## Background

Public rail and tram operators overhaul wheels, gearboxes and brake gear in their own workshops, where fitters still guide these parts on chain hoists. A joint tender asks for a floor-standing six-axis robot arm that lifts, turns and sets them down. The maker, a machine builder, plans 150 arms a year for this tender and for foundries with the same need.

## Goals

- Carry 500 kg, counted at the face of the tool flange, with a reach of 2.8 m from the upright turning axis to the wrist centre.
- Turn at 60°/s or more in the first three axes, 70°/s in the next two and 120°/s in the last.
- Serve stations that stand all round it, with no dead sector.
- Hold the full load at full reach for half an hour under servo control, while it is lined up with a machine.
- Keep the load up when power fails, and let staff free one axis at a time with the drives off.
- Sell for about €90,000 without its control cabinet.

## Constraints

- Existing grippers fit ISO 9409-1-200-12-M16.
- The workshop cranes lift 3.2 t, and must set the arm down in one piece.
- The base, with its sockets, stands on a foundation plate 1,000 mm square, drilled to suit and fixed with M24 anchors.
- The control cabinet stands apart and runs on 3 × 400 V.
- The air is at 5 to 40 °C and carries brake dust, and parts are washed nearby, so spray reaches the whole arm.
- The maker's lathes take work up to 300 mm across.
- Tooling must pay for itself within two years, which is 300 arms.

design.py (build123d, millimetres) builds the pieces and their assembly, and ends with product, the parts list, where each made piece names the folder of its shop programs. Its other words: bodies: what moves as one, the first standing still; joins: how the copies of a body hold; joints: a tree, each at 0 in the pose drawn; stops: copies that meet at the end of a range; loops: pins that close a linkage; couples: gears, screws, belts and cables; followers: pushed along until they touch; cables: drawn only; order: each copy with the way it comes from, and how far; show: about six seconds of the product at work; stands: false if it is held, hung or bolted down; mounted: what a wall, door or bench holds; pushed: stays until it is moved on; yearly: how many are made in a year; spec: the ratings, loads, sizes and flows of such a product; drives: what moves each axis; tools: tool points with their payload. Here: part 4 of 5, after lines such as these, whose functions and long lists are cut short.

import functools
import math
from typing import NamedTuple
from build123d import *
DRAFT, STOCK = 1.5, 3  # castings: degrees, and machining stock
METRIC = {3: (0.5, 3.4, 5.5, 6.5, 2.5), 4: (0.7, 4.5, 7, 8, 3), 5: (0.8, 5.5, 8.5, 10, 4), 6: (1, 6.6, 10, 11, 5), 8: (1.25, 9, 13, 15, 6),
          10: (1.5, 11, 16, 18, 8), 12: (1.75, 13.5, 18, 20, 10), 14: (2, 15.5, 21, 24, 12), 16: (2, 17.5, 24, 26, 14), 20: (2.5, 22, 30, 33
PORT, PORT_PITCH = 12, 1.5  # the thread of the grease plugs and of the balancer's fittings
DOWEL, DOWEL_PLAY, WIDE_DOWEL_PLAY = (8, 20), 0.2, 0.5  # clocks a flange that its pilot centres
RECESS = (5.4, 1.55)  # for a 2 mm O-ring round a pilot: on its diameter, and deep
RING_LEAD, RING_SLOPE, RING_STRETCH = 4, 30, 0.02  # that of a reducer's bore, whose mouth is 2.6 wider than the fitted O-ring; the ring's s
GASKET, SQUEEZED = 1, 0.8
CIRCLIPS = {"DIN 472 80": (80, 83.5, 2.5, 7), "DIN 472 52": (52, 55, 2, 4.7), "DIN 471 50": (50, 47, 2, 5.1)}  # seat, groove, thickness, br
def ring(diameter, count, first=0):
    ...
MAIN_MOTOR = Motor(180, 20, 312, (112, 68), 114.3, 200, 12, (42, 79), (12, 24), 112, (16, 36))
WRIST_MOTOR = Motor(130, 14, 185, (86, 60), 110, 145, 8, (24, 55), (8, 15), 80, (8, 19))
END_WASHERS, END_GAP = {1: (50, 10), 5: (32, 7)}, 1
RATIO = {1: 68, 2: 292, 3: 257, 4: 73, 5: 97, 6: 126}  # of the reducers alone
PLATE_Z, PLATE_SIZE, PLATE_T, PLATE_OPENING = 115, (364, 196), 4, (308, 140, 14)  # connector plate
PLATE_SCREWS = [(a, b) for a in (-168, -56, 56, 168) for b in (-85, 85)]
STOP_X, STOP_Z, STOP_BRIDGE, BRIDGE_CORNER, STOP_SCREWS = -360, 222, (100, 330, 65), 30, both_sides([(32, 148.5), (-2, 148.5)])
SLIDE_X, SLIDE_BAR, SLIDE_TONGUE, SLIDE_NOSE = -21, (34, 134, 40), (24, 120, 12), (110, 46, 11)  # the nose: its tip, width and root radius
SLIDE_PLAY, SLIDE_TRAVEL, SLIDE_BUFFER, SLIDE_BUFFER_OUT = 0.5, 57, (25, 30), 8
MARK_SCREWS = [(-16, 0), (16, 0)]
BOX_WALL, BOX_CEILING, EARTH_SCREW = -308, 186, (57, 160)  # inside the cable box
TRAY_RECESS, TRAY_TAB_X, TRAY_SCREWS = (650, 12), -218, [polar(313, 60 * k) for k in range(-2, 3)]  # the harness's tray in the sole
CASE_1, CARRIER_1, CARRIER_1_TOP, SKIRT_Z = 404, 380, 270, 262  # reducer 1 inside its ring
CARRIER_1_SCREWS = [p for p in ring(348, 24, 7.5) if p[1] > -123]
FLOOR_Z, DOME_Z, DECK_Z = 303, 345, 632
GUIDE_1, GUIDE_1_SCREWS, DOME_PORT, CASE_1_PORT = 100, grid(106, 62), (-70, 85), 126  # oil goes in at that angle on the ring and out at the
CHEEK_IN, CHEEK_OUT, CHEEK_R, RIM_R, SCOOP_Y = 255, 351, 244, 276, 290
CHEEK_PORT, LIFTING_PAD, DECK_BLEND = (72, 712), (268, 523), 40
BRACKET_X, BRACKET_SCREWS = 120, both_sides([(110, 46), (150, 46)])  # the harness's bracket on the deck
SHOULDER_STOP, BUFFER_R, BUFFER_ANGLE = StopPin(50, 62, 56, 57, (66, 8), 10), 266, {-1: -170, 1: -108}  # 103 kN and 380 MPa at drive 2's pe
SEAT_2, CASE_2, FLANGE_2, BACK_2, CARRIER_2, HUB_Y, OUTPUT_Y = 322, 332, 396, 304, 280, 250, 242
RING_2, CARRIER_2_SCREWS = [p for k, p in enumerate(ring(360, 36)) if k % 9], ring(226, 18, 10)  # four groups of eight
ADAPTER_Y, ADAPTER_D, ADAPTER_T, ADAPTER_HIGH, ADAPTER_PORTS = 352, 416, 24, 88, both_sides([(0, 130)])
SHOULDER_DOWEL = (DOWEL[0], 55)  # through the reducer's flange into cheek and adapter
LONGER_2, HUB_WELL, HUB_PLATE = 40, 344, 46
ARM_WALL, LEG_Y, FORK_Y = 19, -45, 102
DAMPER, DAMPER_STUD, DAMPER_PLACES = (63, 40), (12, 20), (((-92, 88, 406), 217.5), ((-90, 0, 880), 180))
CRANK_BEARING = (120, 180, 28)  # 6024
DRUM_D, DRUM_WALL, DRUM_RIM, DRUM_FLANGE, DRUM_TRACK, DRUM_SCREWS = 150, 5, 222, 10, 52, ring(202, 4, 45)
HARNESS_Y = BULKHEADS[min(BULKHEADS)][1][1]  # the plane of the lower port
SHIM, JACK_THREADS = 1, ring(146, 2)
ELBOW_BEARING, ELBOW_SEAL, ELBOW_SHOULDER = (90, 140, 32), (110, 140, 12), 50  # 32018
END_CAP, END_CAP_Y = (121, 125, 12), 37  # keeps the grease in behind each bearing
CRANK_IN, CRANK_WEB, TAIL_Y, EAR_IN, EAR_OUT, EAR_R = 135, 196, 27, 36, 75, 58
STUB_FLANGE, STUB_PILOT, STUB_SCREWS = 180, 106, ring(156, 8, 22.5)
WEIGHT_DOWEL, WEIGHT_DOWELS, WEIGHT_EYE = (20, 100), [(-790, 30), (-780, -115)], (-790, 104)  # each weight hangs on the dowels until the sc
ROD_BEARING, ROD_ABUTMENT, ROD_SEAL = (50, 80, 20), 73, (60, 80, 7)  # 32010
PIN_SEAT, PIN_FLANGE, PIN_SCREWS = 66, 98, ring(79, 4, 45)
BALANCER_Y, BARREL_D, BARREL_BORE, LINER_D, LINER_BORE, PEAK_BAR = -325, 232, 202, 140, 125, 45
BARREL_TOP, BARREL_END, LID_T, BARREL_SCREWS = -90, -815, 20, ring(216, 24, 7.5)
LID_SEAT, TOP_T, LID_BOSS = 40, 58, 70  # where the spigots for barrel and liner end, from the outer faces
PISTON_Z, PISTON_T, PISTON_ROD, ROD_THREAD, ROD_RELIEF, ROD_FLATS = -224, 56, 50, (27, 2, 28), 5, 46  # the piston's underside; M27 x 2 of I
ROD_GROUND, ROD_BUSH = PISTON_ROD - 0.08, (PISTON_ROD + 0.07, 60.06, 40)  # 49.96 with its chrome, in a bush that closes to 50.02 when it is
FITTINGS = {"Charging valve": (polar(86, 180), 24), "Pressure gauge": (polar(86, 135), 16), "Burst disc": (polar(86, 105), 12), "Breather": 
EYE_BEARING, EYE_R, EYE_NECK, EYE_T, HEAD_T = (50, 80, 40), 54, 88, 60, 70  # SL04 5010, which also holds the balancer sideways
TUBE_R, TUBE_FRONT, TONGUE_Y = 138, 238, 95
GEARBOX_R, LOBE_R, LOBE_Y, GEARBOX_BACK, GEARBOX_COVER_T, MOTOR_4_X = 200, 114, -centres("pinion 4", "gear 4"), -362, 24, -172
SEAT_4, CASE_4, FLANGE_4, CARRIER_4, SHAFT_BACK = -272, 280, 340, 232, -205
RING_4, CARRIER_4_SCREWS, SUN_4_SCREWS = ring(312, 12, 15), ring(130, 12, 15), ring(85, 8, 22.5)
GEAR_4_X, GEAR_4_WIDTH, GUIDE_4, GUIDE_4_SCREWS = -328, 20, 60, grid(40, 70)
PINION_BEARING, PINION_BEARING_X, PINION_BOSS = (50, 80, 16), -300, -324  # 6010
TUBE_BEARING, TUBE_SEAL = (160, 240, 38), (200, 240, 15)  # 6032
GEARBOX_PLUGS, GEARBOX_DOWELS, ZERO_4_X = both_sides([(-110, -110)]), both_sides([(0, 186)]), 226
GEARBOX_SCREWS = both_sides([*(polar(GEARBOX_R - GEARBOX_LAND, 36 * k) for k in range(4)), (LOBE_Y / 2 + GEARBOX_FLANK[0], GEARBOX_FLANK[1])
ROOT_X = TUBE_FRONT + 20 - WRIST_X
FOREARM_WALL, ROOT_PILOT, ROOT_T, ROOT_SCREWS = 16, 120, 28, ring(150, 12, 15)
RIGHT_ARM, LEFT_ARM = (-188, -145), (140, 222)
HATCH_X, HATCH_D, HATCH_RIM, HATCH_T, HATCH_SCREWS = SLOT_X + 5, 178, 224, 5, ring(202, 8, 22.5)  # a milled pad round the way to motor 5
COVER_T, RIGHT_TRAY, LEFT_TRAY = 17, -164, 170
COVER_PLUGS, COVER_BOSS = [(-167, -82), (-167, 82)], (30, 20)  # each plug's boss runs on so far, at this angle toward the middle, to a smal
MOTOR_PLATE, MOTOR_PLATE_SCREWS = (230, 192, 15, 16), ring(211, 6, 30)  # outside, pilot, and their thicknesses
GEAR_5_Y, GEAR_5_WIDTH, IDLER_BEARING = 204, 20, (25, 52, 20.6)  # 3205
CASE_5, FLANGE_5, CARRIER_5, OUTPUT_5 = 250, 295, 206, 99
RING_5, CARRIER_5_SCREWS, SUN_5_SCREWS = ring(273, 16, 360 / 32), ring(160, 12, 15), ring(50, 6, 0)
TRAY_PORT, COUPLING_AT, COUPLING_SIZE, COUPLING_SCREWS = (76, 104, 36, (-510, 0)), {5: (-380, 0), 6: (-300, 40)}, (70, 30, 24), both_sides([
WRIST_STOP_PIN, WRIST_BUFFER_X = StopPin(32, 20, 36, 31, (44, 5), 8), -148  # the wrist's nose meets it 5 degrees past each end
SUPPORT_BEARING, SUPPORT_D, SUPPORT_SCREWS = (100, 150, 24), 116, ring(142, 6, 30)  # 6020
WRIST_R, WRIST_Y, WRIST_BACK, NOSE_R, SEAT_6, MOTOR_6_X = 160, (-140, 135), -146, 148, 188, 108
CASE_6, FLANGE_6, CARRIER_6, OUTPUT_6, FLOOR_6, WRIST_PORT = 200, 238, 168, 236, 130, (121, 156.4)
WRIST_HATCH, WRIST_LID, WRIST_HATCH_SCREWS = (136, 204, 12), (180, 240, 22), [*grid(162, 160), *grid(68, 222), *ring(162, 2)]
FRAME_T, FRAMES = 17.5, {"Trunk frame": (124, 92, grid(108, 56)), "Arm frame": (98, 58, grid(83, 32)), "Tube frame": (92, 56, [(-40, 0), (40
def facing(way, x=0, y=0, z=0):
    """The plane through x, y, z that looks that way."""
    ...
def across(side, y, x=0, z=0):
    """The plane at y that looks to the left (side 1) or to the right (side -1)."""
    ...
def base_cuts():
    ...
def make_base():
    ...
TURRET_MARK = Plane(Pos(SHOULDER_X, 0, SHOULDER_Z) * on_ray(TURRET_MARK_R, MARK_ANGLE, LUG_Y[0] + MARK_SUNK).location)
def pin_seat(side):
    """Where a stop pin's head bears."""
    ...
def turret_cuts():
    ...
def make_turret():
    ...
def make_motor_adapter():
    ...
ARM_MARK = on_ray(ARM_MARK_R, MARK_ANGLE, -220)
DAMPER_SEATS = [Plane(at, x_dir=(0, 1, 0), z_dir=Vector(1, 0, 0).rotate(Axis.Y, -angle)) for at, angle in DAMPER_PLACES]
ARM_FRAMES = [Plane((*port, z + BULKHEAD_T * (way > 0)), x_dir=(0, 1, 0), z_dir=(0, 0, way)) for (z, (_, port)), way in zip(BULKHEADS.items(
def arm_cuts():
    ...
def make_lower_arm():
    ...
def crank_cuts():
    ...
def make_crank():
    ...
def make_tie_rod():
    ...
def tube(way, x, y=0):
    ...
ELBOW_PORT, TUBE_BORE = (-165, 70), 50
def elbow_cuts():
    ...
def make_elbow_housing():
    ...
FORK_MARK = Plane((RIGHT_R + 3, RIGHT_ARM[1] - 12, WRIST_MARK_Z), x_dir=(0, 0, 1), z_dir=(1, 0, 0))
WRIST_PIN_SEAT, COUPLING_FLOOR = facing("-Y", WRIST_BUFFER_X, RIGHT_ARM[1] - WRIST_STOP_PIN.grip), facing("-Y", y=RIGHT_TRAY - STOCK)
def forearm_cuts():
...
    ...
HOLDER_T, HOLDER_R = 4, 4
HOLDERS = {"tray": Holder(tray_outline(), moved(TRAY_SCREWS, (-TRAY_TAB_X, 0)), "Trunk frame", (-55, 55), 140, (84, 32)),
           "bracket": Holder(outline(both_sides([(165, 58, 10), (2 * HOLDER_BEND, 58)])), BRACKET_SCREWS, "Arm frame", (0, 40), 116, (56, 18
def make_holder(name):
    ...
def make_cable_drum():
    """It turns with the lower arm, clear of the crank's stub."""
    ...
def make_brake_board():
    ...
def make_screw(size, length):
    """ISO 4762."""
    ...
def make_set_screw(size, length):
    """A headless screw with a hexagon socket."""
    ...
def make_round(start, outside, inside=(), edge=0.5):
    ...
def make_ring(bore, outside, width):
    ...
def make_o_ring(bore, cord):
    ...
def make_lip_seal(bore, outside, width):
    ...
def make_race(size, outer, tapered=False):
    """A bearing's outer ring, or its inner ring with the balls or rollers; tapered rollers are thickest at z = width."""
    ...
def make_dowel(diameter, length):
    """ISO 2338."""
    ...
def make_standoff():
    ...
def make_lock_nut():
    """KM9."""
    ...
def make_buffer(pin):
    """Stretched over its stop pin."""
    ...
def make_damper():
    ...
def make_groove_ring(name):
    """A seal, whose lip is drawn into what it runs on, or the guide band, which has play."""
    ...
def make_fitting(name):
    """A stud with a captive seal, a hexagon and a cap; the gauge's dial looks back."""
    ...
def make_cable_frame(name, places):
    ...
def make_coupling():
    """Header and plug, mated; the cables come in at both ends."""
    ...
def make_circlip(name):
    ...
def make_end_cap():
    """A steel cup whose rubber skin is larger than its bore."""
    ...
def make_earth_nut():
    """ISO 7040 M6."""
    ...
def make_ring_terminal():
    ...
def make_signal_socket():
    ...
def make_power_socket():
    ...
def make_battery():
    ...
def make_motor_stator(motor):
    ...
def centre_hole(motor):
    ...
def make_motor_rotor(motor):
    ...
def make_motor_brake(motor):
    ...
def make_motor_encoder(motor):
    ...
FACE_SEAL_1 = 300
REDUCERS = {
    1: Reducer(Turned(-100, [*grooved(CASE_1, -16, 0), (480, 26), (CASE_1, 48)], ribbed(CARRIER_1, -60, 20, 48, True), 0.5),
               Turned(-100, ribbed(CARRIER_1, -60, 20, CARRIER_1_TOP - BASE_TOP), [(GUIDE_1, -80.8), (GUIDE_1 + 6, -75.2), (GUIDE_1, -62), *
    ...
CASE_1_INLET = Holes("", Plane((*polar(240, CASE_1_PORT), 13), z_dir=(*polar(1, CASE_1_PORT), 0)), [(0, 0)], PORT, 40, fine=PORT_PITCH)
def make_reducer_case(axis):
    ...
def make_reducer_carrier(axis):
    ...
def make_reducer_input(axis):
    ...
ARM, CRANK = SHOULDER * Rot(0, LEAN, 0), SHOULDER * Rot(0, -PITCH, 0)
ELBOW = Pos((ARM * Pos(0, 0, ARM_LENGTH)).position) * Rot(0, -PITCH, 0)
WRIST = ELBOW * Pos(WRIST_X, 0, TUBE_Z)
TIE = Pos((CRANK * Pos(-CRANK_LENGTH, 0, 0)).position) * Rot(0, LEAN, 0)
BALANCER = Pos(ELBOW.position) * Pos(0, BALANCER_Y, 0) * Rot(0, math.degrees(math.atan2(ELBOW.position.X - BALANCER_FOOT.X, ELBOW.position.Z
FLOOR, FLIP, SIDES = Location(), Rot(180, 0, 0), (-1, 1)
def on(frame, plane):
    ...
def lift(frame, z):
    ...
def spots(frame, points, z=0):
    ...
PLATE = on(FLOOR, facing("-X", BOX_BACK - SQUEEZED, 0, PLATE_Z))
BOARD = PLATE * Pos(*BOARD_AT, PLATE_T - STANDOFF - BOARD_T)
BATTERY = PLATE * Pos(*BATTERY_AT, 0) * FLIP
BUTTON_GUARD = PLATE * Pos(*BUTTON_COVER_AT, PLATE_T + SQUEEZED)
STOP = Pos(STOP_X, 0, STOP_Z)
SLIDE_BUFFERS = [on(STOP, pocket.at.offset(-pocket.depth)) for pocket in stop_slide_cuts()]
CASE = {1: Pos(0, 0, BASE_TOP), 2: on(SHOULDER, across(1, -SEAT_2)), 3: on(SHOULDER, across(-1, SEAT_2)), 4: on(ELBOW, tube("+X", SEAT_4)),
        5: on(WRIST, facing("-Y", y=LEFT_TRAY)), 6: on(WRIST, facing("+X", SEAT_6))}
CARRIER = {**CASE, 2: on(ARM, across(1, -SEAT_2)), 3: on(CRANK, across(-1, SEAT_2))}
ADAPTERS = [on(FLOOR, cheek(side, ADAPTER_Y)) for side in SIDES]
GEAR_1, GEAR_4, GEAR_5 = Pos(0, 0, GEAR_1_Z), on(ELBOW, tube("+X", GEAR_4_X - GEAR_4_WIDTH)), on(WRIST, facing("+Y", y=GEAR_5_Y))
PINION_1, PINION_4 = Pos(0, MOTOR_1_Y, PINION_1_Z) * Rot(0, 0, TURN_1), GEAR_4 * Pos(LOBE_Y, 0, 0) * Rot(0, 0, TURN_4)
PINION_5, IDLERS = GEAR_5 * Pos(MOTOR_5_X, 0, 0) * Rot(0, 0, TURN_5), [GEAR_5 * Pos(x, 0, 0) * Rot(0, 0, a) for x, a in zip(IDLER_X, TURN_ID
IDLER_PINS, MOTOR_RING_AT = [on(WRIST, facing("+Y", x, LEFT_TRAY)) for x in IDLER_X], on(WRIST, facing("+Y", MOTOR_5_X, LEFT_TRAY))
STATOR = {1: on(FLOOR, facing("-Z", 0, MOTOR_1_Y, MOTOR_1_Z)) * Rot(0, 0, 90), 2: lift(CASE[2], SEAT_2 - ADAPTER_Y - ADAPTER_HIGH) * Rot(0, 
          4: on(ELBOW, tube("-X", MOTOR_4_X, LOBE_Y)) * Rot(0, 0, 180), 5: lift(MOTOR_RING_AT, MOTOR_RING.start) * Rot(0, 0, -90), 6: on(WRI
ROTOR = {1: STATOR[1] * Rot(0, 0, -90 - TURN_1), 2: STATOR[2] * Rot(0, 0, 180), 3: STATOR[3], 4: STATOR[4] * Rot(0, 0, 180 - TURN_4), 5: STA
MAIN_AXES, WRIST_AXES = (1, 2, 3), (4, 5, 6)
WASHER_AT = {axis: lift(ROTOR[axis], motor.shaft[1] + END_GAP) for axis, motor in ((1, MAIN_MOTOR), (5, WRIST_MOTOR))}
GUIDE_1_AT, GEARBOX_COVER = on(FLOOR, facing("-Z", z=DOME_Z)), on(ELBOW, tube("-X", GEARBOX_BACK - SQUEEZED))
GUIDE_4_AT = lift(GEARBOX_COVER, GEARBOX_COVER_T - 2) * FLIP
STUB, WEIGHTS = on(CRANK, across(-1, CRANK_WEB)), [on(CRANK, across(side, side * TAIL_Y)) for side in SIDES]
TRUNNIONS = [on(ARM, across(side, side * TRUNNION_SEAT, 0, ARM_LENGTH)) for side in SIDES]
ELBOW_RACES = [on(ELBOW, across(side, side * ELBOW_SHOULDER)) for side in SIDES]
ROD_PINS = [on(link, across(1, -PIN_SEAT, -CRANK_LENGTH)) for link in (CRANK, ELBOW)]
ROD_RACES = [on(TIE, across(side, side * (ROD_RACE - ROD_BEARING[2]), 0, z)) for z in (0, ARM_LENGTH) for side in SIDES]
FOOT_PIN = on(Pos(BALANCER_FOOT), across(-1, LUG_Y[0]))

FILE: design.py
EYE_RACES = [on(BALANCER, across(-1, EYE_BEARING[2] / 2, 0, z)) for z in (-BALANCER_LENGTH, 0)]
HEAD, EYE = (on(BALANCER, across(1, -thick / 2, 0, z)) * Rot(0, 0, 180) for thick, z in ((HEAD_T, 0), (EYE_T, -BALANCER_LENGTH)))
TOP, LID, PISTON_AT = on(BALANCER, facing("-Z", z=BARREL_TOP)), lift(BALANCER, BARREL_END), lift(BALANCER, PISTON_Z)
SHAFT, SUPPORT, TOOL = on(ELBOW, tube("+X", 0)), on(WRIST, facing("+Y", y=RIGHT_TRAY)), on(WRIST, facing("+X", TOOL_BACK))
COVERS = [on(WRIST, across(side, y)) for side, y in zip(SIDES, (RIGHT_ARM[0] - SQUEEZED, LEFT_ARM[1] + SQUEEZED))]
STOP_PINS = [lift(pin_seat(side).location, -SHOULDER_STOP.reach - SHOULDER_STOP.grip) for side in SIDES]
WRIST_STOP = lift(on(WRIST, WRIST_PIN_SEAT), -WRIST_STOP_PIN.reach - WRIST_STOP_PIN.grip)
DAMPERS = [on(ARM, at) for at in DAMPER_SEATS]
STUD, EARTH = PLATE * Pos(*EARTH_STUD, PLATE_T) * FLIP, on(FLOOR, facing("-X", BOX_WALL, *EARTH_SCREW)) * Rot(0, 0, 180)
TERMINALS = [lift(STUD, PLATE_T) * Rot(0, 0, 180), lift(STUD, PLATE_T + 1) * Rot(0, 0, 90), EARTH]
TRUNK_FRAME, TUBE_FRAME = Pos(0, 0, DOME_Z - GUIDE_TUBE_1.start) * Rot(0, 0, -90), lift(GUIDE_4_AT, GUIDE_TUBE_4.start - FRAME_T)
ARM_CLAMPS = [lift(on(ARM, ARM_FRAMES[0]), FRAME_T) * FLIP, on(ARM, ARM_FRAMES[1])]
TRAY, BRACKET, DRUM = Pos(TRAY_TAB_X, 0, TRAY_RECESS[1] - HOLDER_T), Pos(BRACKET_X, HARNESS_Y, DECK_Z), on(ARM, facing("+Y", y=LEG_Y))
TRAY_FRAME, DECK_FRAME = (on(at, facing("+X", -FRAME_T, *HOLDERS[name].centre)) for at, name in ((TRAY, "tray"), (BRACKET, "bracket")))
COUPLINGS = {axis: on(WRIST, COUPLING_FLOOR) * Pos(at) for axis, at in COUPLING_AT.items()}
CHEEK_BUSHES = [Plane((CHEEK_PORT[0], side * (SCOOP_Y - 14), CHEEK_PORT[1]), x_dir=(0, 0, 1), z_dir=(0, side, 0)).location for side in SIDES]
TUBE_BUSHES = [on(ELBOW, across(side, side * 78, *ELBOW_PORT)) for side in SIDES]
FORK_HATCH, BACK_HATCH = on(WRIST, facing("+X", HATCH_X + SQUEEZED)), on(WRIST, facing("-X", WRIST_BACK - SQUEEZED))
MARKS = [on(FLOOR, TURRET_MARK), on(ARM, ARM_MARK), on(WRIST, WRIST_MARK), on(WRIST, FORK_MARK)]
# Every gear room has an inlet and an outlet, for grease on axes 2, 3 and 6 and for oil, to two thirds, on the others; the last plug is the stop slide's.
# The roller bearings of elbow and tie rod only rock, and are packed for life behind their seals
PLUGS = [*(p for at in ADAPTERS for p in spots(at, ADAPTER_PORTS, 70)), *spots(GEARBOX_COVER, GEARBOX_PLUGS, GEARBOX_COVER_T), *(p for at in COVERS for p in spots(at, COVER_PLUGS, COVER_T + 6)),
         Pos(*DOME_PORT, DOME_Z + STOCK), lift(on(CASE[1], CASE_1_INLET.at), -0.5), *(lift(on(WRIST, f.at), -1) for f in wrist_cuts() if f.name == "grease port"),
         STOP * Pos(SLIDE_X, 0, STOP_BRIDGE[2])]
DOWELLED = {"Base": (FLOOR, base_cuts()), "Turret": (FLOOR, turret_cuts()), "Lower arm": (ARM, arm_cuts()), "Crank": (CRANK, crank_cuts()), "Elbow housing": (ELBOW, elbow_cuts()),
            "Forearm shaft": (SHAFT, forearm_shaft_cuts()), "Forearm": (WRIST, forearm_cuts()), "Wrist body": (WRIST, wrist_cuts()), "Tool flange": (TOOL, tool_flange_cuts())}


def dowels_in(piece, seat="dowel seat"):
    """Each goes down to where the reamer stopped."""
    frame, cuts = DOWELLED[piece]
    return [p for f in cuts if f.name == seat for p in spots(on(frame, f.at), f.points, 0.5 - f.depth)]


def motor_screws(motor, axes):
    return [p for axis in axes for p in spots(STATOR[axis] * FLIP, ring(motor.circle, 4, 45), motor.flange)]


def seated(frames, holes):
    """Where the heads sit in these clearance holes, on each of the frames."""
    return [p for frame in frames for p in spots(on(frame, holes.at), holes.points, -holes.sink[1] if holes.sink else 0)]


# ISO 4762, class 12.9 from M6 up; the screws named so go in with medium thread lock, and every plug with thread sealant: size, length, places
SCREWS = {
    "Ring screw": (16, 55, seated([CASE[1]], REDUCERS[1].case_holes)),
    "Turret screw": (16, 60, spots(FLOOR, CARRIER_1_SCREWS, FLOOR_Z)),
    "Gear 1 screw": (8, 35, seated([GEAR_1], GEARS["gear 1"].cuts[0])),
    "Guide tube screw": (6, 16, seated([GUIDE_1_AT], guide_tube_cuts(1)[0]) + seated([GUIDE_4_AT], guide_tube_cuts(4)[0])),
    "Main motor screw": (12, 35, motor_screws(MAIN_MOTOR, MAIN_AXES)),
    "Bridge screw": (16, 70, seated([STOP], stop_bridge_cuts()[2])),
    "Plate screw": (6, 16, spots(PLATE, PLATE_SCREWS, PLATE_T)),
    "Socket screw": (4, 8, spots(PLATE, SOCKET_SCREWS, PLATE_T + 4)),
    "Button cover screw": (4, 8, spots(BUTTON_GUARD, BUTTON_COVER_SCREWS, BUTTON_COVER_T)),
    "Battery screw": (4, 8, spots(BATTERY, BATTERY_SCREWS, 4)),
    "Board screw": (3, 6, spots(BOARD * FLIP, BOARD_SCREWS)),
    "Earth screw": (6, 10, [lift(EARTH, 1)]),
    "Frame screw": (5, 25, [*spots(TRUNK_FRAME, FRAMES["Trunk frame"][2], FRAME_T), *(p for at in ARM_FRAMES for p in spots(on(ARM, at), FRAMES["Arm frame"][2], FRAME_T)),
                            *(p for at, name in ((TUBE_FRAME, "Tube frame"), (DECK_FRAME, "Arm frame"), (TRAY_FRAME, "Trunk frame")) for p in spots(at * FLIP, FRAMES[name][2]))]),
    "Tray screw": (6, 16, [p * FLIP for p in spots(TRAY, HOLDERS["tray"].screws)]),
    "Bracket screw": (6, 16, spots(BRACKET, BRACKET_SCREWS, HOLDER_T)),
    "Drum screw": (6, 20, spots(DRUM, DRUM_SCREWS, DRUM_FLANGE)),
    "Pinion 1 end screw with thread lock": (MAIN_MOTOR.centre[0], 40, [lift(WASHER_AT[1], END_WASHERS[1][1])]),
    "Pinion 5 end screw with thread lock": (WRIST_MOTOR.centre[0], 25, [lift(WASHER_AT[5], END_WASHERS[5][1])]),
    "Coupling screw": (4, 12, [p for at in COUPLINGS.values() for p in spots(at, COUPLING_SCREWS, 4)]),
    "Arm hub screw": (16, 160 + LONGER_2, seated([CARRIER[2]], REDUCERS[2].carrier_holes)),
    "Hub screw": (16, 160, seated([CARRIER[3]], REDUCERS[3].carrier_holes)),
    "Adapter screw": (12, 80, [p for at in ADAPTERS for p in spots(at, RING_2, ADAPTER_T)]),
    "Stub screw": (12, 40, spots(STUB, STUB_SCREWS, 22)),
    "Weight screw": (20, 240, seated(WEIGHTS[1:], PLATES["left weight"].cuts[0])),
    "Trunnion screw": (10, 30, seated(TRUNNIONS, trunnion_cuts()[0])),
    "Rod pin screw with thread lock": (8, 20, seated(ROD_PINS, rod_pin_cuts()[0])),
    "Cap screw with thread lock": (8, 20, [lift(at, EYE_BEARING[2] + 3) for at in EYE_RACES]),
    "Head screw": (16, 55, seated([TOP], top_cuts()[0])),
    "Barrel screw": (6, 25, seated([TOP, LID], rim_screws())),
    "Piston screw with thread lock": (20, 60, [lift(PISTON_AT, PISTON_SCREW)]),
    "Reducer 4 screw": (12, 45, spots(CASE[4] * FLIP, RING_4, 25)),
    "Shaft screw": (14, 100, seated([CASE[4]], REDUCERS[4].carrier_holes)),
    "Gear 4 screw": (6, 20, seated([GEAR_4], GEARS["gear 4"].cuts[0])),
    "Wrist motor screw": (8, 25, motor_screws(WRIST_MOTOR, WRIST_AXES)),
    "Gearbox screw": (8, 25, spots(GEARBOX_COVER, GEARBOX_SCREWS, GEARBOX_COVER_T - 13)),
    "Root screw": (14, 50, spots(on(WRIST, facing("+X", ROOT_X + ROOT_T)), ROOT_SCREWS)),
    "Hatch screw with thread lock": (6, 16, spots(FORK_HATCH, HATCH_SCREWS, HATCH_T) + spots(BACK_HATCH, WRIST_HATCH_SCREWS, HATCH_T)),
    "Reducer 5 screw": (10, 35, spots(CASE[5] * FLIP, RING_5, 22)),
    "Wrist screw": (12, 100, seated([CASE[5]], REDUCERS[5].carrier_holes)),
    "Gear 5 screw": (6, 25, seated([GEAR_5], GEARS["gear 5"].cuts[0])),
    "Idler screw": (10, 65, [lift(at, IDLER_SHOULDER + IDLER_BEARING[2] + 2.5) for at in IDLER_PINS]),
    "Motor ring screw": (8, 25, seated([MOTOR_RING_AT], motor_ring_cuts()[0])),
    "Support screw": (8, 25, seated([SUPPORT], wrist_support_cuts()[0])),
    "Cover screw": (8, 20, [p for side, at in zip(SIDES, COVERS) for p in seated([at], fork_cover_cuts(side)[1])]),
    "Reducer 6 screw": (10, 40, seated([CASE[6]], REDUCERS[6].case_holes)),
    "Flange screw": (10, 30, seated([TOOL], tool_flange_cuts()[2])),
    "Mark screw": (5, 10, [p for at in MARKS for p in spots(at, MARK_SCREWS, 2)])}
# DIN 906, whose taper isn't drawn
# size, length, places
SET_SCREWS = {"Grease plug": (PORT, 10, PLUGS)}
# ISO 2338: diameter, length, places
DOWELS = {"Dowel": (*DOWEL, [at for piece in DOWELLED for at in dowels_in(piece)]), "Shoulder dowel": (*SHOULDER_DOWEL, dowels_in("Turret", "long dowel seat")),
          "Weight dowel": (*WEIGHT_DOWEL, spots(WEIGHTS[0], WEIGHT_DOWELS, -TAIL_Y - WEIGHT_DOWEL[1] / 2))}
# bore, cord, places; the output faces of reducers 2 to 6 are closed with liquid gasket, which isn't drawn
O_RINGS = {"Base O-ring": (CASE_1 - 7, 4, [lift(CASE[1], -16)]), "Turret O-ring": (FACE_SEAL_1, 4, [Pos(0, 0, CARRIER_1_TOP - 1.5)]), "Guide tube O-ring": (GUIDE_1 - 1, 4, [lift(CASE[1], -78)]),
           "Cheek O-ring": (CASE_2 - 7, 4, [lift(CASE[axis], 16) for axis in (2, 3)]), "Adapter O-ring": (BACK_2 - 7, 4, [lift(CASE[axis], -44) for axis in (2, 3)]),
           "Reducer 4 O-ring": (CASE_4 - 7, 4, [lift(CASE[4], 12)]), "Reducer 5 O-ring": (CASE_5 - 7, 4, [lift(CASE[5], 12)]), "Reducer 6 O-ring": (CASE_6 - 7, 4, [lift(CASE[6], -15)]),
           "Barrel O-ring": (BARREL_BORE - 7, 4, [lift(at, BARREL_RING_Z) for at in (TOP, LID)]), "Liner O-ring": (LINER_BORE - 7, 4, [lift(TOP, LINER_RING_Z)]),
           "Rod O-ring": (PISTON_ROD - 0.5, 2, [lift(PISTON_AT, ROD_RING_Z)]),
           **{name: (round(pilot), 2, [lift(at, RECESS[1] / 2) for at in faces]) for name, pilot, faces in (
               ("Main motor O-ring", MAIN_MOTOR.pilot, [STATOR[axis] for axis in MAIN_AXES]), ("Wrist motor O-ring", WRIST_MOTOR.pilot, [STATOR[axis] for axis in WRIST_AXES]),
               ("Motor ring O-ring", MOTOR_PLATE[1], [MOTOR_RING_AT * FLIP]), ("Dome O-ring", GUIDE_1, [GUIDE_1_AT]), ("Gearbox O-ring", GUIDE_4, [GUIDE_4_AT]))}}
# name in the catalogue, sizes, tapered, grams, places
BEARINGS = {"Crank bearing": ("deep groove ball bearing 6024-2RS/C3", CRANK_BEARING, False, 2100, [on(ARM, across(-1, LEG_Y))]),
            "Elbow bearing": ("tapered roller bearing 32018 X", ELBOW_BEARING, True, 1750, ELBOW_RACES),
            "Rod bearing": ("tapered roller bearing 32010 X", ROD_BEARING, True, 370, ROD_RACES),
            "Eye bearing": ("sealed double row cylindrical roller bearing SL04 5010-PP", EYE_BEARING, False, 760, EYE_RACES),
            "Pinion bearing": ("deep groove ball bearing 6010/C4", PINION_BEARING, False, 260, [on(ELBOW, tube("-X", PINION_BEARING_X, LOBE_Y))]),
            "Shaft bearing": ("deep groove ball bearing 6032-2RS/C3", TUBE_BEARING, False, 5200, [lift(SHAFT, TUBE_BEARING_X)]),
            "Idler bearing": ("double row angular contact ball bearing 3205", IDLER_BEARING, False, 180, [lift(at, IDLER_SHOULDER) for at in IDLER_PINS]),
            "Support bearing": ("deep groove ball bearing 6020-2RS/C3", SUPPORT_BEARING, False, 1250, [lift(SUPPORT, SUPPORT_END - SUPPORT_BEARING[2])])}
# sizes, grams, places
SEALS = {"Elbow seal": (ELBOW_SEAL, 110, [lift(at, ELBOW_BEARING[2] + 1) for at in ELBOW_RACES]), "Rod seal": (ROD_SEAL, 30, [lift(at, ROD_BEARING[2] + 0.5) for at in ROD_RACES]),
         "Shaft seal": (TUBE_SEAL, 330, [lift(SHAFT, TUBE_FRONT - TUBE_SEAL[2])]), "Guide tube seal": ((GUIDE_4, 80, 8), 35, [lift(CASE[4], 57)])}
# size, places
CLIPS = {"Eye circlip": ("DIN 472 80", [at * FLIP for at in EYE_RACES]), "Pinion bearing circlip": ("DIN 472 80", [lift(PINION_4, PINION_4_CLIP - PINION_BEARING[2]) * FLIP]),
         "Pinion circlip": ("DIN 471 50", [lift(PINION_4, PINION_4_CLIP)]), "Idler circlip": ("DIN 472 52", [lift(at, IDLER_SEAT + IDLER_BEARING[2]) for at in IDLERS])}


def screws(name):
    size, length, places = SCREWS[name]
    return [at * make_screw(size, length) for at in places]


def set_screws(name):
    size, length, places = SET_SCREWS[name]
    return [at * make_set_screw(size, length) for at in places]


def dowels(name):
    diameter, length, places = DOWELS[name]
    return each(places, make_dowel(diameter, length))


def groove_ring(frame, name):
    return on(frame, SEAL_GROOVES[name].at) * make_groove_ring(name)


def fitting(name):
    return TOP * FLIP * Pos(FITTINGS[name][0]) * make_fitting(name)


def o_rings(name):
    bore, cord, places = O_RINGS[name]
    return each(places, make_o_ring(bore, cord))


def circlips(name):
    size, places = CLIPS[name]
    return each(places, make_circlip(size))


def races(name, outer):
    _, size, tapered, _, places = BEARINGS[name]
    race = make_race(size, outer, tapered)
    return [at * race for at in places]


def seals(name):
    seal = make_lip_seal(*SEALS[name][0])
    return [at * seal for at in SEALS[name][2]]


def each(places, piece):
    return [at * piece for at in places]


if __name__ == "__main__":
    assembly = Compound(children=[
        FLOOR * make_base(),  # Base-1
        PLATE * make_plate("connector plate"),  # Connector plate-1
        lift(PLATE, -SQUEEZED) * make_plate("plate gasket"),  # Plate gasket-1
        PLATE * Pos(*POWER_AT[0], PLATE_T) * make_power_socket(),  # Power socket-1
        PLATE * Pos(*POWER_AT[1], PLATE_T) * make_power_socket(),  # Wrist power socket-1
        PLATE * Pos(*SIGNAL_AT, PLATE_T) * make_signal_socket(),  # Signal socket-1
        lift(BUTTON_GUARD, -SQUEEZED) * make_plate("button gasket"),  # Button gasket-1
        BUTTON_GUARD * make_plate("button cover"),  # Button cover-1
        STUD * make_round(0, [(6, 14)], edge=0.3),  # Earth stud-1
        *each(TERMINALS, make_ring_terminal()),  # Ring terminal
        lift(STUD, PLATE_T + 2) * make_earth_nut(),  # Earth nut-1
        *each(spots(lift(PLATE, PLATE_T) * Pos(*BOARD_AT, 0) * FLIP, BOARD_SCREWS), make_standoff()),  # Standoff
        BOARD * make_brake_board(),  # Brake release board-1
        BATTERY * make_battery(),  # Encoder battery-1
        STOP * make_stop_bridge(),  # Stop bridge-1
        STOP * make_stop_slide(),  # Stop slide-1
        *each(SLIDE_BUFFERS, make_round(0, [SLIDE_BUFFER])),  # Slide buffer
        TRAY * make_holder("tray"),  # Cable tray-1
        CASE[1] * make_reducer_case(1),  # Reducer 1 case-1
        CASE[1] * make_reducer_carrier(1),  # Reducer 1 carrier-1
        CASE[1] * make_reducer_input(1),  # Reducer 1 input-1
        GEAR_1 * make_gear("gear 1"),  # Gear 1-1
        PINION_1 * make_gear("pinion 1"),  # Pinion 1-1
        WASHER_AT[1] * make_end_washer(1),  # Pinion 1 washer-1
        FLOOR * make_turret(),  # Turret-1
        GUIDE_1_AT * make_guide_tube_1(),  # Guide tube 1-1
        *each([TRUNK_FRAME, TRAY_FRAME], make_cable_frame("Trunk frame", {cable: at for cable, (_, at) in CABLES.items()})),  # Trunk frame
        BRACKET * make_holder("bracket"),  # Cable bracket-1
        *each(CHEEK_BUSHES, make_plate("cheek bush")),  # Cheek bush
        *each(STOP_PINS, make_stop_pin(SHOULDER_STOP)),  # Stop pin
        *each(STOP_PINS, make_buffer(SHOULDER_STOP)),  # Buffer
        *each([STATOR[axis] for axis in MAIN_AXES], make_motor_stator(MAIN_MOTOR)),  # Main motor stator
        *each([ROTOR[axis] for axis in MAIN_AXES], make_motor_rotor(MAIN_MOTOR)),  # Main motor rotor
        *each([STATOR[axis] for axis in MAIN_AXES], make_motor_brake(MAIN_MOTOR)),  # Main motor brake
        *each([STATOR[axis] for axis in MAIN_AXES], make_motor_encoder(MAIN_MOTOR)),  # Main motor encoder
        CASE[2] * make_reducer_case(2),  # Reducer 2 case-1
        CARRIER[2] * make_reducer_carrier(2),  # Reducer 2 carrier-1
        CASE[2] * make_reducer_input(2),  # Reducer 2 input-1
        CASE[3] * make_reducer_case(3),  # Shoulder reducer case-1
        CARRIER[3] * make_reducer_carrier(3),  # Shoulder reducer carrier-1
        CASE[3] * make_reducer_input(3),  # Shoulder reducer input-1
        *each(ADAPTERS, make_motor_adapter()),  # Motor adapter
        ARM * make_lower_arm(),  # Lower arm-1
        *each(DAMPERS, make_damper()),  # Damper
        *each([*ARM_CLAMPS, DECK_FRAME], make_cable_frame("Arm frame", ARM_CABLES)),  # Arm frame
        DRUM * make_cable_drum(),  # Cable drum-1
        CRANK * make_crank(),  # Crank-1
        STUB * make_crank_stub(),  # Crank stub-1
        WEIGHTS[0] * make_plate("right weight"),  # Right counterweight-1
        WEIGHTS[1] * make_plate("left weight"),  # Left counterweight-1
        TRUNNIONS[0] * make_right_trunnion(),  # Right trunnion-1
        TRUNNIONS[1] * make_left_trunnion(),  # Left trunnion-1
        *each([lift(at, -SHIM) for at in TRUNNIONS], make_plate("trunnion shim")),  # Trunnion shim
        TIE * make_tie_rod(),  # Tie rod-1
        *each(ROD_PINS, make_rod_pin()),  # Rod pin
        *each([lift(at, PIN_SEAT + ROD_RACE) for at in ROD_PINS], make_pin_sleeve()),  # Pin sleeve
        *each([lift(at, PIN_SEAT + EAR_OUT + 2) for at in ROD_PINS], make_lock_nut()),  # Lock nut
        FOOT_PIN * make_balancer_pin(),  # Balancer pin-1
        *each([lift(at, EYE_BEARING[2]) for at in EYE_RACES], make_pin_cap()),  # Pin cap
        HEAD * make_plate("balancer head"),  # Balancer head-1
        TOP * make_barrel_top(),  # Barrel top-1
        lift(LID, LID_T) * make_balancer_barrel(),  # Balancer barrel-1
        LID * make_barrel_lid(),  # Barrel lid-1
        lift(LID, LID_SEAT + LINER_PLAY) * make_barrel_liner(),  # Barrel liner-1
        lift(LID, LID_BOSS - ROD_BUSH[2]) * make_ring(*ROD_BUSH),  # Rod bush-1
        groove_ring(LID, "Rod wiper"),  # Rod wiper-1
        groove_ring(LID, "Gland seal"),  # Gland seal-1
        fitting("Charging valve"),  # Charging valve-1
        fitting("Pressure gauge"),  # Pressure gauge-1
        fitting("Burst disc"),  # Burst disc-1
        fitting("Breather"),  # Breather-1
        PISTON_AT * make_piston(),  # Piston-1
        groove_ring(PISTON_AT, "Guide band"),  # Guide band-1
        groove_ring(PISTON_AT, "Piston seal"),  # Piston seal-1
        groove_ring(PISTON_AT, "Upper piston seal"),  # Upper piston seal-1
        lift(BALANCER, EYE_NECK - BALANCER_LENGTH) * make_piston_rod(),  # Piston rod-1
        EYE * make_plate("rod eye"),  # Rod eye-1
        ELBOW * make_elbow_housing(),  # Elbow housing-1

        *each([lift(at, END_CAP_Y - ELBOW_SHOULDER) for at in ELBOW_RACES], make_end_cap()),  # End cap
        *each(TUBE_BUSHES, make_plate("tube bush")),  # Tube bush
        CASE[4] * make_reducer_case(4),  # Reducer 4 case-1
        CASE[4] * make_reducer_carrier(4),  # Reducer 4 carrier-1
        CASE[4] * make_reducer_input(4),  # Reducer 4 input-1
        GEAR_4 * make_gear("gear 4"),  # Gear 4-1
        PINION_4 * make_gear("pinion 4"),  # Pinion 4-1
        lift(GEARBOX_COVER, -SQUEEZED) * make_plate("gearbox gasket"),  # Gearbox gasket-1
        GEARBOX_COVER * make_gearbox_cover(),  # Gearbox cover-1
        GUIDE_4_AT * make_guide_tube_4(),  # Guide tube 4-1
        TUBE_FRAME * make_cable_frame("Tube frame", TUBE_CABLES),  # Tube frame-1
        *each([STATOR[axis] for axis in WRIST_AXES], make_motor_stator(WRIST_MOTOR)),  # Wrist motor stator
        *each([ROTOR[axis] for axis in WRIST_AXES], make_motor_rotor(WRIST_MOTOR)),  # Wrist motor rotor
        *each([STATOR[axis] for axis in WRIST_AXES], make_motor_brake(WRIST_MOTOR)),  # Wrist motor brake
        *each([STATOR[axis] for axis in WRIST_AXES], make_motor_encoder(WRIST_MOTOR)),  # Wrist motor encoder
        SHAFT * make_forearm_shaft(),  # Forearm shaft-1
        WRIST * make_forearm(),  # Forearm-1
        WRIST_STOP * make_stop_pin(WRIST_STOP_PIN),  # Wrist stop pin-1
        WRIST_STOP * make_buffer(WRIST_STOP_PIN),  # Wrist buffer-1
        lift(FORK_HATCH, -SQUEEZED) * make_plate("fork hatch gasket"),  # Fork hatch gasket-1
        FORK_HATCH * make_plate("fork hatch"),  # Fork hatch-1
        *each(COUPLINGS.values(), make_coupling()),  # Coupling
        CASE[5] * make_reducer_case(5),  # Reducer 5 case-1
        CASE[5] * make_reducer_carrier(5),  # Reducer 5 carrier-1
        CASE[5] * make_reducer_input(5),  # Reducer 5 input-1
        GEAR_5 * make_gear("gear 5"),  # Gear 5-1
        *each(IDLERS, make_gear("idler")),  # Idler gear
        *each(IDLER_PINS, make_idler_pin()),  # Idler pin
        *each([lift(at, IDLER_SHOULDER + IDLER_BEARING[2]) for at in IDLER_PINS], make_ring(10.5, 30, 2.5)),  # Idler washer
        PINION_5 * make_gear("pinion 5"),  # Pinion 5-1
        WASHER_AT[5] * make_end_washer(5),  # Pinion 5 washer-1
        MOTOR_RING_AT * make_motor_ring(),  # Motor ring-1
        SUPPORT * make_wrist_support(),  # Wrist support-1
        lift(COVERS[0], -SQUEEZED) * make_plate("right cover gasket"),  # Right cover gasket-1
        COVERS[0] * make_right_cover(),  # Right cover-1
        lift(COVERS[1], -SQUEEZED) * make_plate("fork gasket"),  # Fork gasket-1
        COVERS[1] * make_left_cover(),  # Left cover-1
        WRIST * make_wrist_body(),  # Wrist body-1
        lift(BACK_HATCH, -SQUEEZED) * make_plate("wrist hatch gasket"),  # Wrist hatch gasket-1
        BACK_HATCH * make_plate("wrist hatch"),  # Wrist hatch-1
        CASE[6] * make_reducer_case(6),  # Reducer 6 case-1
        CASE[6] * make_reducer_carrier(6),  # Reducer 6 carrier-1
        CASE[6] * make_reducer_input(6),  # Reducer 6 input-1
        TOOL * make_tool_flange(),  # Tool flange-1
        *each(MARKS, make_plate("zero mark")),  # Zero mark
        *races("Crank bearing", True),  # Crank bearing outer ring
        *races("Crank bearing", False),  # Crank bearing inner ring
        *races("Elbow bearing", True),  # Elbow bearing outer ring
        *races("Elbow bearing", False),  # Elbow bearing inner ring
        *races("Rod bearing", True),  # Rod bearing outer ring
        *races("Rod bearing", False),  # Rod bearing inner ring
        *races("Eye bearing", True),  # Eye bearing outer ring
        *races("Eye bearing", False),  # Eye bearing inner ring
        *races("Pinion bearing", True),  # Pinion bearing outer ring
        *races("Pinion bearing", False),  # Pinion bearing inner ring
        *races("Shaft bearing", True),  # Shaft bearing outer ring
        *races("Shaft bearing", False),  # Shaft bearing inner ring
        *races("Idler bearing", True),  # Idler bearing outer ring
        *races("Idler bearing", False),  # Idler bearing inner ring
        *races("Support bearing", True),  # Support bearing outer ring
        *races("Support bearing", False),  # Support bearing inner ring
        *seals("Elbow seal"),  # Elbow seal
        *seals("Rod seal"),  # Rod seal
        *seals("Shaft seal"),  # Shaft seal
        *seals("Guide tube seal"),  # Guide tube seal
        *o_rings("Base O-ring"),  # Base O-ring
        *o_rings("Turret O-ring"),  # Turret O-ring
        *o_rings("Guide tube O-ring"),  # Guide tube O-ring
        *o_rings("Cheek O-ring"),  # Cheek O-ring
        *o_rings("Adapter O-ring"),  # Adapter O-ring
        *o_rings("Reducer 4 O-ring"),  # Reducer 4 O-ring
        *o_rings("Reducer 5 O-ring"),  # Reducer 5 O-ring
        *o_rings("Reducer 6 O-ring"),  # Reducer 6 O-ring
        *o_rings("Main motor O-ring"),  # Main motor O-ring
        *o_rings("Wrist motor O-ring"),  # Wrist motor O-ring
        *o_rings("Motor ring O-ring"),  # Motor ring O-ring
        *o_rings("Dome O-ring"),  # Dome O-ring
        *o_rings("Gearbox O-ring"),  # Gearbox O-ring
        *o_rings("Barrel O-ring"),  # Barrel O-ring
        *o_rings("Liner O-ring"),  # Liner O-ring
        *o_rings("Rod O-ring"),  # Rod O-ring
        *dowels("Dowel"),  # Dowel
        *dowels("Shoulder dowel"),  # Shoulder dowel
        *dowels("Weight dowel"),  # Weight dowel
        *circlips("Eye circlip"),  # Eye circlip
        *circlips("Pinion bearing circlip"),  # Pinion bearing circlip
        *circlips("Pinion circlip"),  # Pinion circlip
        *circlips("Idler circlip"),  # Idler circlip
        *set_screws("Grease plug"),  # Grease plug
        *screws("Ring screw"),  # Ring screw
        *screws("Turret screw"),  # Turret screw
        *screws("Gear 1 screw"),  # Gear 1 screw
        *screws("Guide tube screw"),  # Guide tube screw
        *screws("Main motor screw"),  # Main motor screw
        *screws("Bridge screw"),  # Bridge screw
        *screws("Plate screw"),  # Plate screw
        *screws("Socket screw"),  # Socket screw
        *screws("Battery screw"),  # Battery screw
        *screws("Board screw"),  # Board screw
        *screws("Earth screw"),  # Earth screw
        *screws("Button cover screw"),  # Button cover screw
        *screws("Frame screw"),  # Frame screw
        *screws("Tray screw"),  # Tray screw
        *screws("Bracket screw"),  # Bracket screw
        *screws("Drum screw"),  # Drum screw
        *screws("Pinion 1 end screw with thread lock"),  # Pinion 1 end screw with thread lock
        *screws("Pinion 5 end screw with thread lock"),  # Pinion 5 end screw with thread lock
        *screws("Coupling screw"),  # Coupling screw
        *screws("Arm hub screw"),  # Arm hub screw
        *screws("Hub screw"),  # Hub screw
        *screws("Adapter screw"),  # Adapter screw
        *screws("Stub screw"),  # Stub screw
        *screws("Weight screw"),  # Weight screw
        *screws("Trunnion screw"),  # Trunnion screw
        *screws("Rod pin screw with thread lock"),  # Rod pin screw with thread lock
        *screws("Cap screw with thread lock"),  # Cap screw with thread lock
        *screws("Head screw"),  # Head screw
        *screws("Barrel screw"),  # Barrel screw
        *screws("Piston screw with thread lock"),  # Piston screw with thread lock
        *screws("Reducer 4 screw"),  # Reducer 4 screw
        *screws("Shaft screw"),  # Shaft screw
        *screws("Gear 4 screw"),  # Gear 4 screw
        *screws("Wrist motor screw"),  # Wrist motor screw
        *screws("Gearbox screw"),  # Gearbox screw
        *screws("Root screw"),  # Root screw
        *screws("Hatch screw with thread lock"),  # Hatch screw with thread lock
        *screws("Reducer 5 screw"),  # Reducer 5 screw
        *screws("Wrist screw"),  # Wrist screw
        *screws("Gear 5 screw"),  # Gear 5 screw
        *screws("Idler screw"),  # Idler screw
        *screws("Motor ring screw"),  # Motor ring screw
        *screws("Support screw"),  # Support screw
        *screws("Cover screw"),  # Cover screw
        *screws("Reducer 6 screw"),  # Reducer 6 screw
        *screws("Flange screw"),  # Flange screw
        *screws("Mark screw"),  # Mark screw
    ])


# ---- The product
def copies(name, *numbers):
    """Those copies of a piece, or all of them."""
    tables = {**SCREWS, **SET_SCREWS, **DOWELS, **O_RINGS, **SEALS, **CLIPS}
    return [f"{name}-{k}" for k in numbers or range(1, len(tables[name][-1]) + 1 if name in tables else 2)]


def group(*names):
    """Copies from names, or from (name, numbers...)."""
    return [copy for name in names for copy in (copies(name) if isinstance(name, str) else copies(*name))]


def span(name, first, last):
    return (name, *range(first, last + 1))


def point(frame, x=0, y=0, z=0):
    return [round(v, 3) for v in (frame * Pos(x, y, z)).position]


def heading(frame, x=0, y=0, z=1):
    return [round(v, 6) for v in ((frame * Pos(x, y, z)).position - frame.position).normalized()]


def motor(axis, *parts):
    kind, number = ("Main", axis) if axis in MAIN_AXES else ("Wrist", axis - 3)
    return [(f"{kind} motor {part}", number) for part in parts or ("stator", "brake", "encoder")]


def motor_bolts(axis):
    kind, number = ("Main", axis) if axis in MAIN_AXES else ("Wrist", axis - 3)
    return span(f"{kind} motor screw", 4 * number - 3, 4 * number)


def reducer(axis, *parts):
    name = "Shoulder reducer" if axis == 3 else f"Reducer {axis}"
    return [(f"{name} {part}", 1) for part in parts or ("case", "carrier", "input")]


def rings(name, *numbers):
    return [(f"{name} bearing {part} ring", *(numbers or [1])) for part in ("outer", "inner")]


def dowel_copies(piece):
    owners = [owner for owner in DOWELLED for _ in dowels_in(owner)]
    return ("Dowel", *(k for k, owner in enumerate(owners, 1) if owner == piece))


IRON, LIGHT, WROUGHT, ALLOY, C45, S235, S355 = ("ductile iron", "aluminium A356", "aluminium 6061-T6", "alloy steel 42CrMo4", "steel C45", "mild steel S235", "structural steel S355")
WHITE, DARK, BRIGHT = "white paint", "#38393b paint", "steel"
MADE = {"Base": (IRON, DARK), "Turret": (IRON, WHITE), "Motor adapter": (IRON, WHITE), "Lower arm": (IRON, WHITE), "Crank": (IRON, WHITE), "Tie rod": (IRON, WHITE),
        "Elbow housing": (IRON, WHITE), "Forearm": (IRON, WHITE), "Wrist body": (IRON, WHITE), "Right cover": (LIGHT, WHITE), "Left cover": (LIGHT, WHITE),
        "Gearbox cover": (LIGHT, WHITE), "Right counterweight": (S235, WHITE), "Left counterweight": (S235, WHITE), "Crank stub": (IRON, WHITE),
        "Right trunnion": (ALLOY, WHITE), "Left trunnion": (ALLOY, WHITE), "Rod pin": (ALLOY, WHITE), "Pin sleeve": (C45, BRIGHT), "Balancer pin": (ALLOY, WHITE),
        "Pin cap": (C45, WHITE), "Balancer head": (S355, WHITE), "Barrel top": (S355, WHITE), "Balancer barrel": (S355, WHITE), "Barrel lid": (S355, WHITE),
        "Barrel liner": (S355, "chrome"), "Piston": (C45, BRIGHT), "Piston rod": (ALLOY, "chrome"), "Rod eye": (S355, WHITE),
        "Guide tube 1": (WROUGHT, "aluminium"), "Guide tube 4": (C45, WHITE),
        "Forearm shaft": (IRON, WHITE), "Wrist support": (C45, BRIGHT), "Motor ring": (C45, BRIGHT), "Idler pin": (ALLOY, BRIGHT), "Tool flange": (ALLOY, BRIGHT),
        **{name: (ALLOY, BRIGHT) for name in ("Gear 1", "Pinion 1", "Gear 4", "Pinion 4", "Gear 5", "Idler gear", "Pinion 5")},
        "Stop bridge": (S355, DARK), "Stop slide": (S355, DARK), "Connector plate": (S235, DARK), "Button cover": (S235, DARK), "Fork hatch": (S235, WHITE), "Wrist hatch": (S235, WHITE),
        "Zero mark": ("stainless steel 304", "stainless steel"), "Brake release board": ("FR4", "green plastic"),
        "Stop pin": (ALLOY, WHITE), "Wrist stop pin": (ALLOY, WHITE), "Trunnion shim": ("stainless steel 304", "stainless steel"),
        **{name: ("rubber NBR", "black rubber") for name in ("Fork gasket", "Gearbox gasket", "Plate gasket", "Button gasket", "Cheek bush", "Tube bush",
                                                             "Right cover gasket", "Fork hatch gasket", "Wrist hatch gasket")},
        "Pinion 1 washer": (ALLOY, BRIGHT), "Pinion 5 washer": (ALLOY, BRIGHT), "Cable tray": (S235, "zinc steel"), "Cable bracket": (S235, WHITE), "Cable drum": ("acetal (POM)", "white plastic")}
pieces = {name: {"folder": name.lower().replace(" ", "_"), "material": material, "finish": finish} for name, (material, finish) in MADE.items()}


def thread(male, d, start, end, pitch=None):
    return {"male": male, "d": d, "pitch": pitch or METRIC[d][0], "from": start, "to": end}


def tapped_holes(holes):
    return [thread(False, holes.d, point(holes.at.location, *p), point(holes.at.location, *p, -(holes.thread or holes.depth)), holes.pitch) for p in holes.points]


def bought(name, what, material, finish, grams, threads=()):
    pieces[name] = {"bought": what, "material": material, "finish": finish, "grams": grams, **({"threads": threads} if threads else {})}


pieces["Rod pin"]["threads"] = [thread(True, 45, [0, 0, ROD_PIN.outside[-1][1]], [0, 0, ROD_PIN.outside[-2][1] + 3], 1.5)]
pieces["Piston rod"]["threads"] = [thread(True, ROD_THREAD[0], [0, 0, -ROD_THREAD[2]], [0, 0, -ROD_RELIEF], ROD_THREAD[1])]
pieces["Rod eye"]["threads"] = tapped_holes(PLATES["rod eye"].cuts[-1])
PAINTED_OVER = ("Ring screw", "Adapter screw", "Stub screw", "Weight screw", "Trunnion screw", "Rod pin screw with thread lock", "Cap screw with thread lock", "Barrel screw",
                "Gearbox screw", "Cover screw", "Reducer 6 screw")
for table, standard in ((SCREWS, "ISO4762"), (SET_SCREWS, "ISO4026")):
    pieces.update({name: {"bought": f"{standard} M{size}x{length}", "finish": WHITE if name in PAINTED_OVER else "zinc steel"} for name, (size, length, _) in table.items()})
pieces.update({name: {"bought": f"ISO2338 {diameter}x{length}"} for name, (diameter, length, _) in DOWELS.items()})
STRETCHED = [f"{name} O-ring" for name in ("Base", "Cheek", "Adapter", "Reducer 4", "Reducer 5", "Reducer 6", "Barrel", "Liner")]  # drawn as they lie in their grooves
pieces.update({name: {"bought": f"ORING {2 * math.ceil(bore * (1 - RING_STRETCH) / 2) if name in STRETCHED else bore}x{cord}", "material": "rubber NBR"} for name, (bore, cord, _) in O_RINGS.items()})
pieces.update({"Standoff": {"bought": f"STANDOFF M3x{STANDOFF}"}, "Earth stud": {"bought": "STUD M6x14"}, "Earth nut": {"bought": "ISO7040 M6"}})
for name, (size, _) in CLIPS.items():
    bought(name, f"circlip {size} x {CIRCLIPS[size][2]}", "spring steel", "blackened steel", round(CIRCLIPS[size][0] ** 2 / 280))
    pieces[name]["flexible"] = True
for name, (what, size, _, grams, _) in BEARINGS.items():
    for part, share in (("outer", 0.4), ("inner", 0.6)):
        bought(f"{name} {part} ring", "{}, {} x {} x {}".format(what, *size), "bearing steel 100Cr6", BRIGHT, round(share * grams))
for name, (size, grams, _) in SEALS.items():
    bought(name, "radial shaft seal DIN 3760 AS {} x {} x {}".format(*size), "rubber NBR", "black rubber", grams)
for kind, what, masses in (("Main", "AC servo motor 400 V 7.5 kW, 48 N m rated, 119 at peak, 3500 rpm at most, with shaft seal, 24 V brake of 72 N m and absolute encoder", (30, 12, 5, 1)),
                           ("Wrist", "AC servo motor 400 V 3 kW, 19 N m rated, 48 at peak, 3000 rpm at most, with shaft seal, 24 V brake of 24 N m and absolute encoder", (9, 3.5, 2, 0.5))):
    for part, kg in zip(("stator", "rotor", "brake", "encoder"), masses):
        bought(f"{kind} motor {part}", what, "steel" if part in ("rotor", "brake") else "aluminium", BRIGHT if part in ("rotor", "brake") else "#454648 paint", round(1000 * kg),
               tapped_holes(centre_hole(MAIN_MOTOR if kind == "Main" else WRIST_MOTOR)) if part == "rotor" else ())
# At full reach the robot tilts reducer 1 with 35 kN m, which is 100 kN on each of its two rows of rollers, a sixth of their static rating
for axis, what, masses in ((1, "hollow, 7000 N m, on tapered rollers for 45 kN m of tilt", (27, 96, 7)), (2, "11000 N m", (44, 82, 3)), (3, "9000 N m", (38, 64, 3)),
                           (4, "hollow, 3000 N m", (20, 22, 3)), (5, "3000 N m", (16, 20, 2)), (6, "1720 N m", (9, 12, 1))):
    unit = REDUCERS[axis]
    holes = (tapped_holes(CASE_1_INLET) if axis == 1 else [], tapped_holes(unit.carrier_holes) if unit.carrier_holes.d in METRIC else [], tapped_holes(unit.sun_holes) if unit.sun_holes else [])
    for (name, _), kg, threads, finish in zip(reducer(axis), masses, holes, (WHITE, BRIGHT, BRIGHT)):
        bought(name, f"cycloidal reducer with main bearings and seals, {what}, ratio {RATIO[axis]}", "steel", finish, 1000 * kg, threads)
bought("Lock nut", "lock nut KM9, M45 x 1.5, self-locking", "steel", BRIGHT, 120, [thread(False, 45, [0, 0, 0], [0, 0, 10], 1.5)])
BUFFER_FINISH, PORT_STUD = "#ecebe4 plastic", [thread(True, PORT, [0, 0, 0], [0, 0, -10], PORT_PITCH)]
for name, pin, grams in (("Buffer", SHOULDER_STOP, 130), ("Wrist buffer", WRIST_STOP_PIN, 19)):
    bought(name, f"polyurethane tube {pin.nose} x {pin.nose + 2 * pin.sleeve}, 90 Shore A, cut to {pin.reach - 4}", "TPU", BUFFER_FINISH, grams)
bought("Slide buffer", "polyurethane rod {}, 90 Shore A, cut to {}".format(*SLIDE_BUFFER), "TPU", BUFFER_FINISH, 18)
bought("Damper", "polyurethane stop buffer {} x {}, 90 Shore A, on a steel plate with stud M{} x {}".format(*DAMPER, *DAMPER_STUD), "TPU", BUFFER_FINISH, 230,
       [thread(True, DAMPER_STUD[0], [0, 0, 0], [0, 0, -DAMPER_STUD[1]])])
bought("Grease plug", "taper plug DIN 906 M12 x 1.5", "steel", WHITE, 7, PORT_STUD)
for name, what, grams in (("Charging valve", "nitrogen charging valve M12 x 1.5 with cap, 150 bar", 40), ("Burst disc", "burst disc plug M12 x 1.5, 60 bar", 25), ("Breather", "sintered breather plug M12 x 1.5", 20),
                          ("Pressure gauge", "glycerine-filled pressure gauge 40, 0 to 100 bar, with throttle, M12 x 1.5 below", 110)):
    bought(name, what, "steel", "zinc steel", grams, PORT_STUD)
bought("Rod wiper", "wiper ring ISO 6195 50 x 58 x 5", "rubber NBR", "black rubber", 5)
bought("Gland seal", "gas spring rod seal ISO 5597 50 x 60 x 8, 160 bar", "rubber NBR", "black rubber", 9)
for name in ("Piston seal", "Upper piston seal"):
    bought(name, "gas piston seal ISO 7425 125 x 109.5 x 6.3, 160 bar", "rubber NBR", "black rubber", 24)
bought("Guide band", "bronze-filled guide tape 15 x 1.5 off the coil, cut to go round 122", "PTFE", "#6b5a45 plastic", 27)
pieces["Guide band"]["flexible"] = True
for name, (long, wide, _) in FRAMES.items():
    bought(name, f"split cable entry frame {long} x {wide} with clamping grommets, strain relief to EN 62444", "PA6-GF30", "black plastic", round(long * wide / 60))
bought("Coupling", "keyed, latching hybrid coupling with mounting ears: 4 poles of 30 A 630 V, 2 of 10 A, 10 screened for signals, with cable clamps", "PA6-GF30", "black plastic", 90)
bought("End cap", "sealing end cap VK {1} x {2}".format(*END_CAP), "rubber NBR", "black rubber", 130)
bought("Ring terminal", "ring terminal DIN 46234 6-6", "copper", "zinc steel", 2)
bought("Rod bush", "sintered bronze bush ISO 2795 50 x 60 x 40", "sintered bronze", "bronze", 240)
bought("Idler washer", "large washer ISO 7093 M10", "steel", "zinc steel", 12)
bought("Power socket", "keyed bulkhead socket EN 175301-801 size 24B, 10 poles of 70 A 1000 V, 6 of 16 A and earth, with cable clamp", "aluminium", "zinc steel", 620)
bought("Wrist power socket", "keyed bulkhead socket EN 175301-801 size 24B, 9 poles of 40 A 690 V, 18 of 16 A and earth, with cable clamp", "aluminium", "zinc steel", 540)
bought("Signal socket", "keyed flange socket, shell size 36, 48 poles, with cable clamp", "aluminium", "zinc steel", 210)
bought("Encoder battery", "encoder battery pack 3.6 V, primary lithium cells with fuse, in a holder", "ABS", "black plastic", 130)

ADAPTER_SCREWS = len(RING_2)
FORK_HATCH_BOLTS = span("Hatch screw with thread lock", 1, len(HATCH_SCREWS))
BACK_HATCH_BOLTS = span("Hatch screw with thread lock", len(HATCH_SCREWS) + 1, len(HATCH_SCREWS + WRIST_HATCH_SCREWS))
BODIES = {
    "base": ["Base"], "stop slide": ["Stop slide", ("Slide buffer", 1, 2)],
    "turret": ["Turret", *reducer(1, "carrier"), "Turret screw", "Turret O-ring", "Guide tube O-ring", "Guide tube 1", span("Guide tube screw", 1, 4), ("Buffer", 1, 2),
               ("Stop pin", 1, 2), "Dome O-ring", "Main motor O-ring", "Trunk frame", span("Frame screw", 1, 4), ("Cheek bush", 1, 2), dowel_copies("Turret"), "Shoulder dowel",
               *motor(1), *motor(2), *motor(3), "Main motor screw", *reducer(2, "case"), *reducer(3, "case"), "Cheek O-ring", "Adapter O-ring", ("Motor adapter", 1, 2), "Adapter screw",
               ("Grease plug", 1, 2, 3, 4, 11), "Balancer pin", "Eye bearing inner ring", "Pin cap", ("Cap screw with thread lock", 1), "Zero mark", ("Mark screw", 1, 2),
               "Cable bracket", "Bracket screw", ("Arm frame", 3), span("Frame screw", 15, 18)],
    "input 1": [*reducer(1, "input"), "Gear 1", "Gear 1 screw"], "rotor 1": [*motor(1, "rotor"), "Pinion 1", "Pinion 1 washer", "Pinion 1 end screw with thread lock"],
    "rotor 2": [*motor(2, "rotor"), *reducer(2, "input")], "rotor 3": [*motor(3, "rotor"), *reducer(3, "input")],
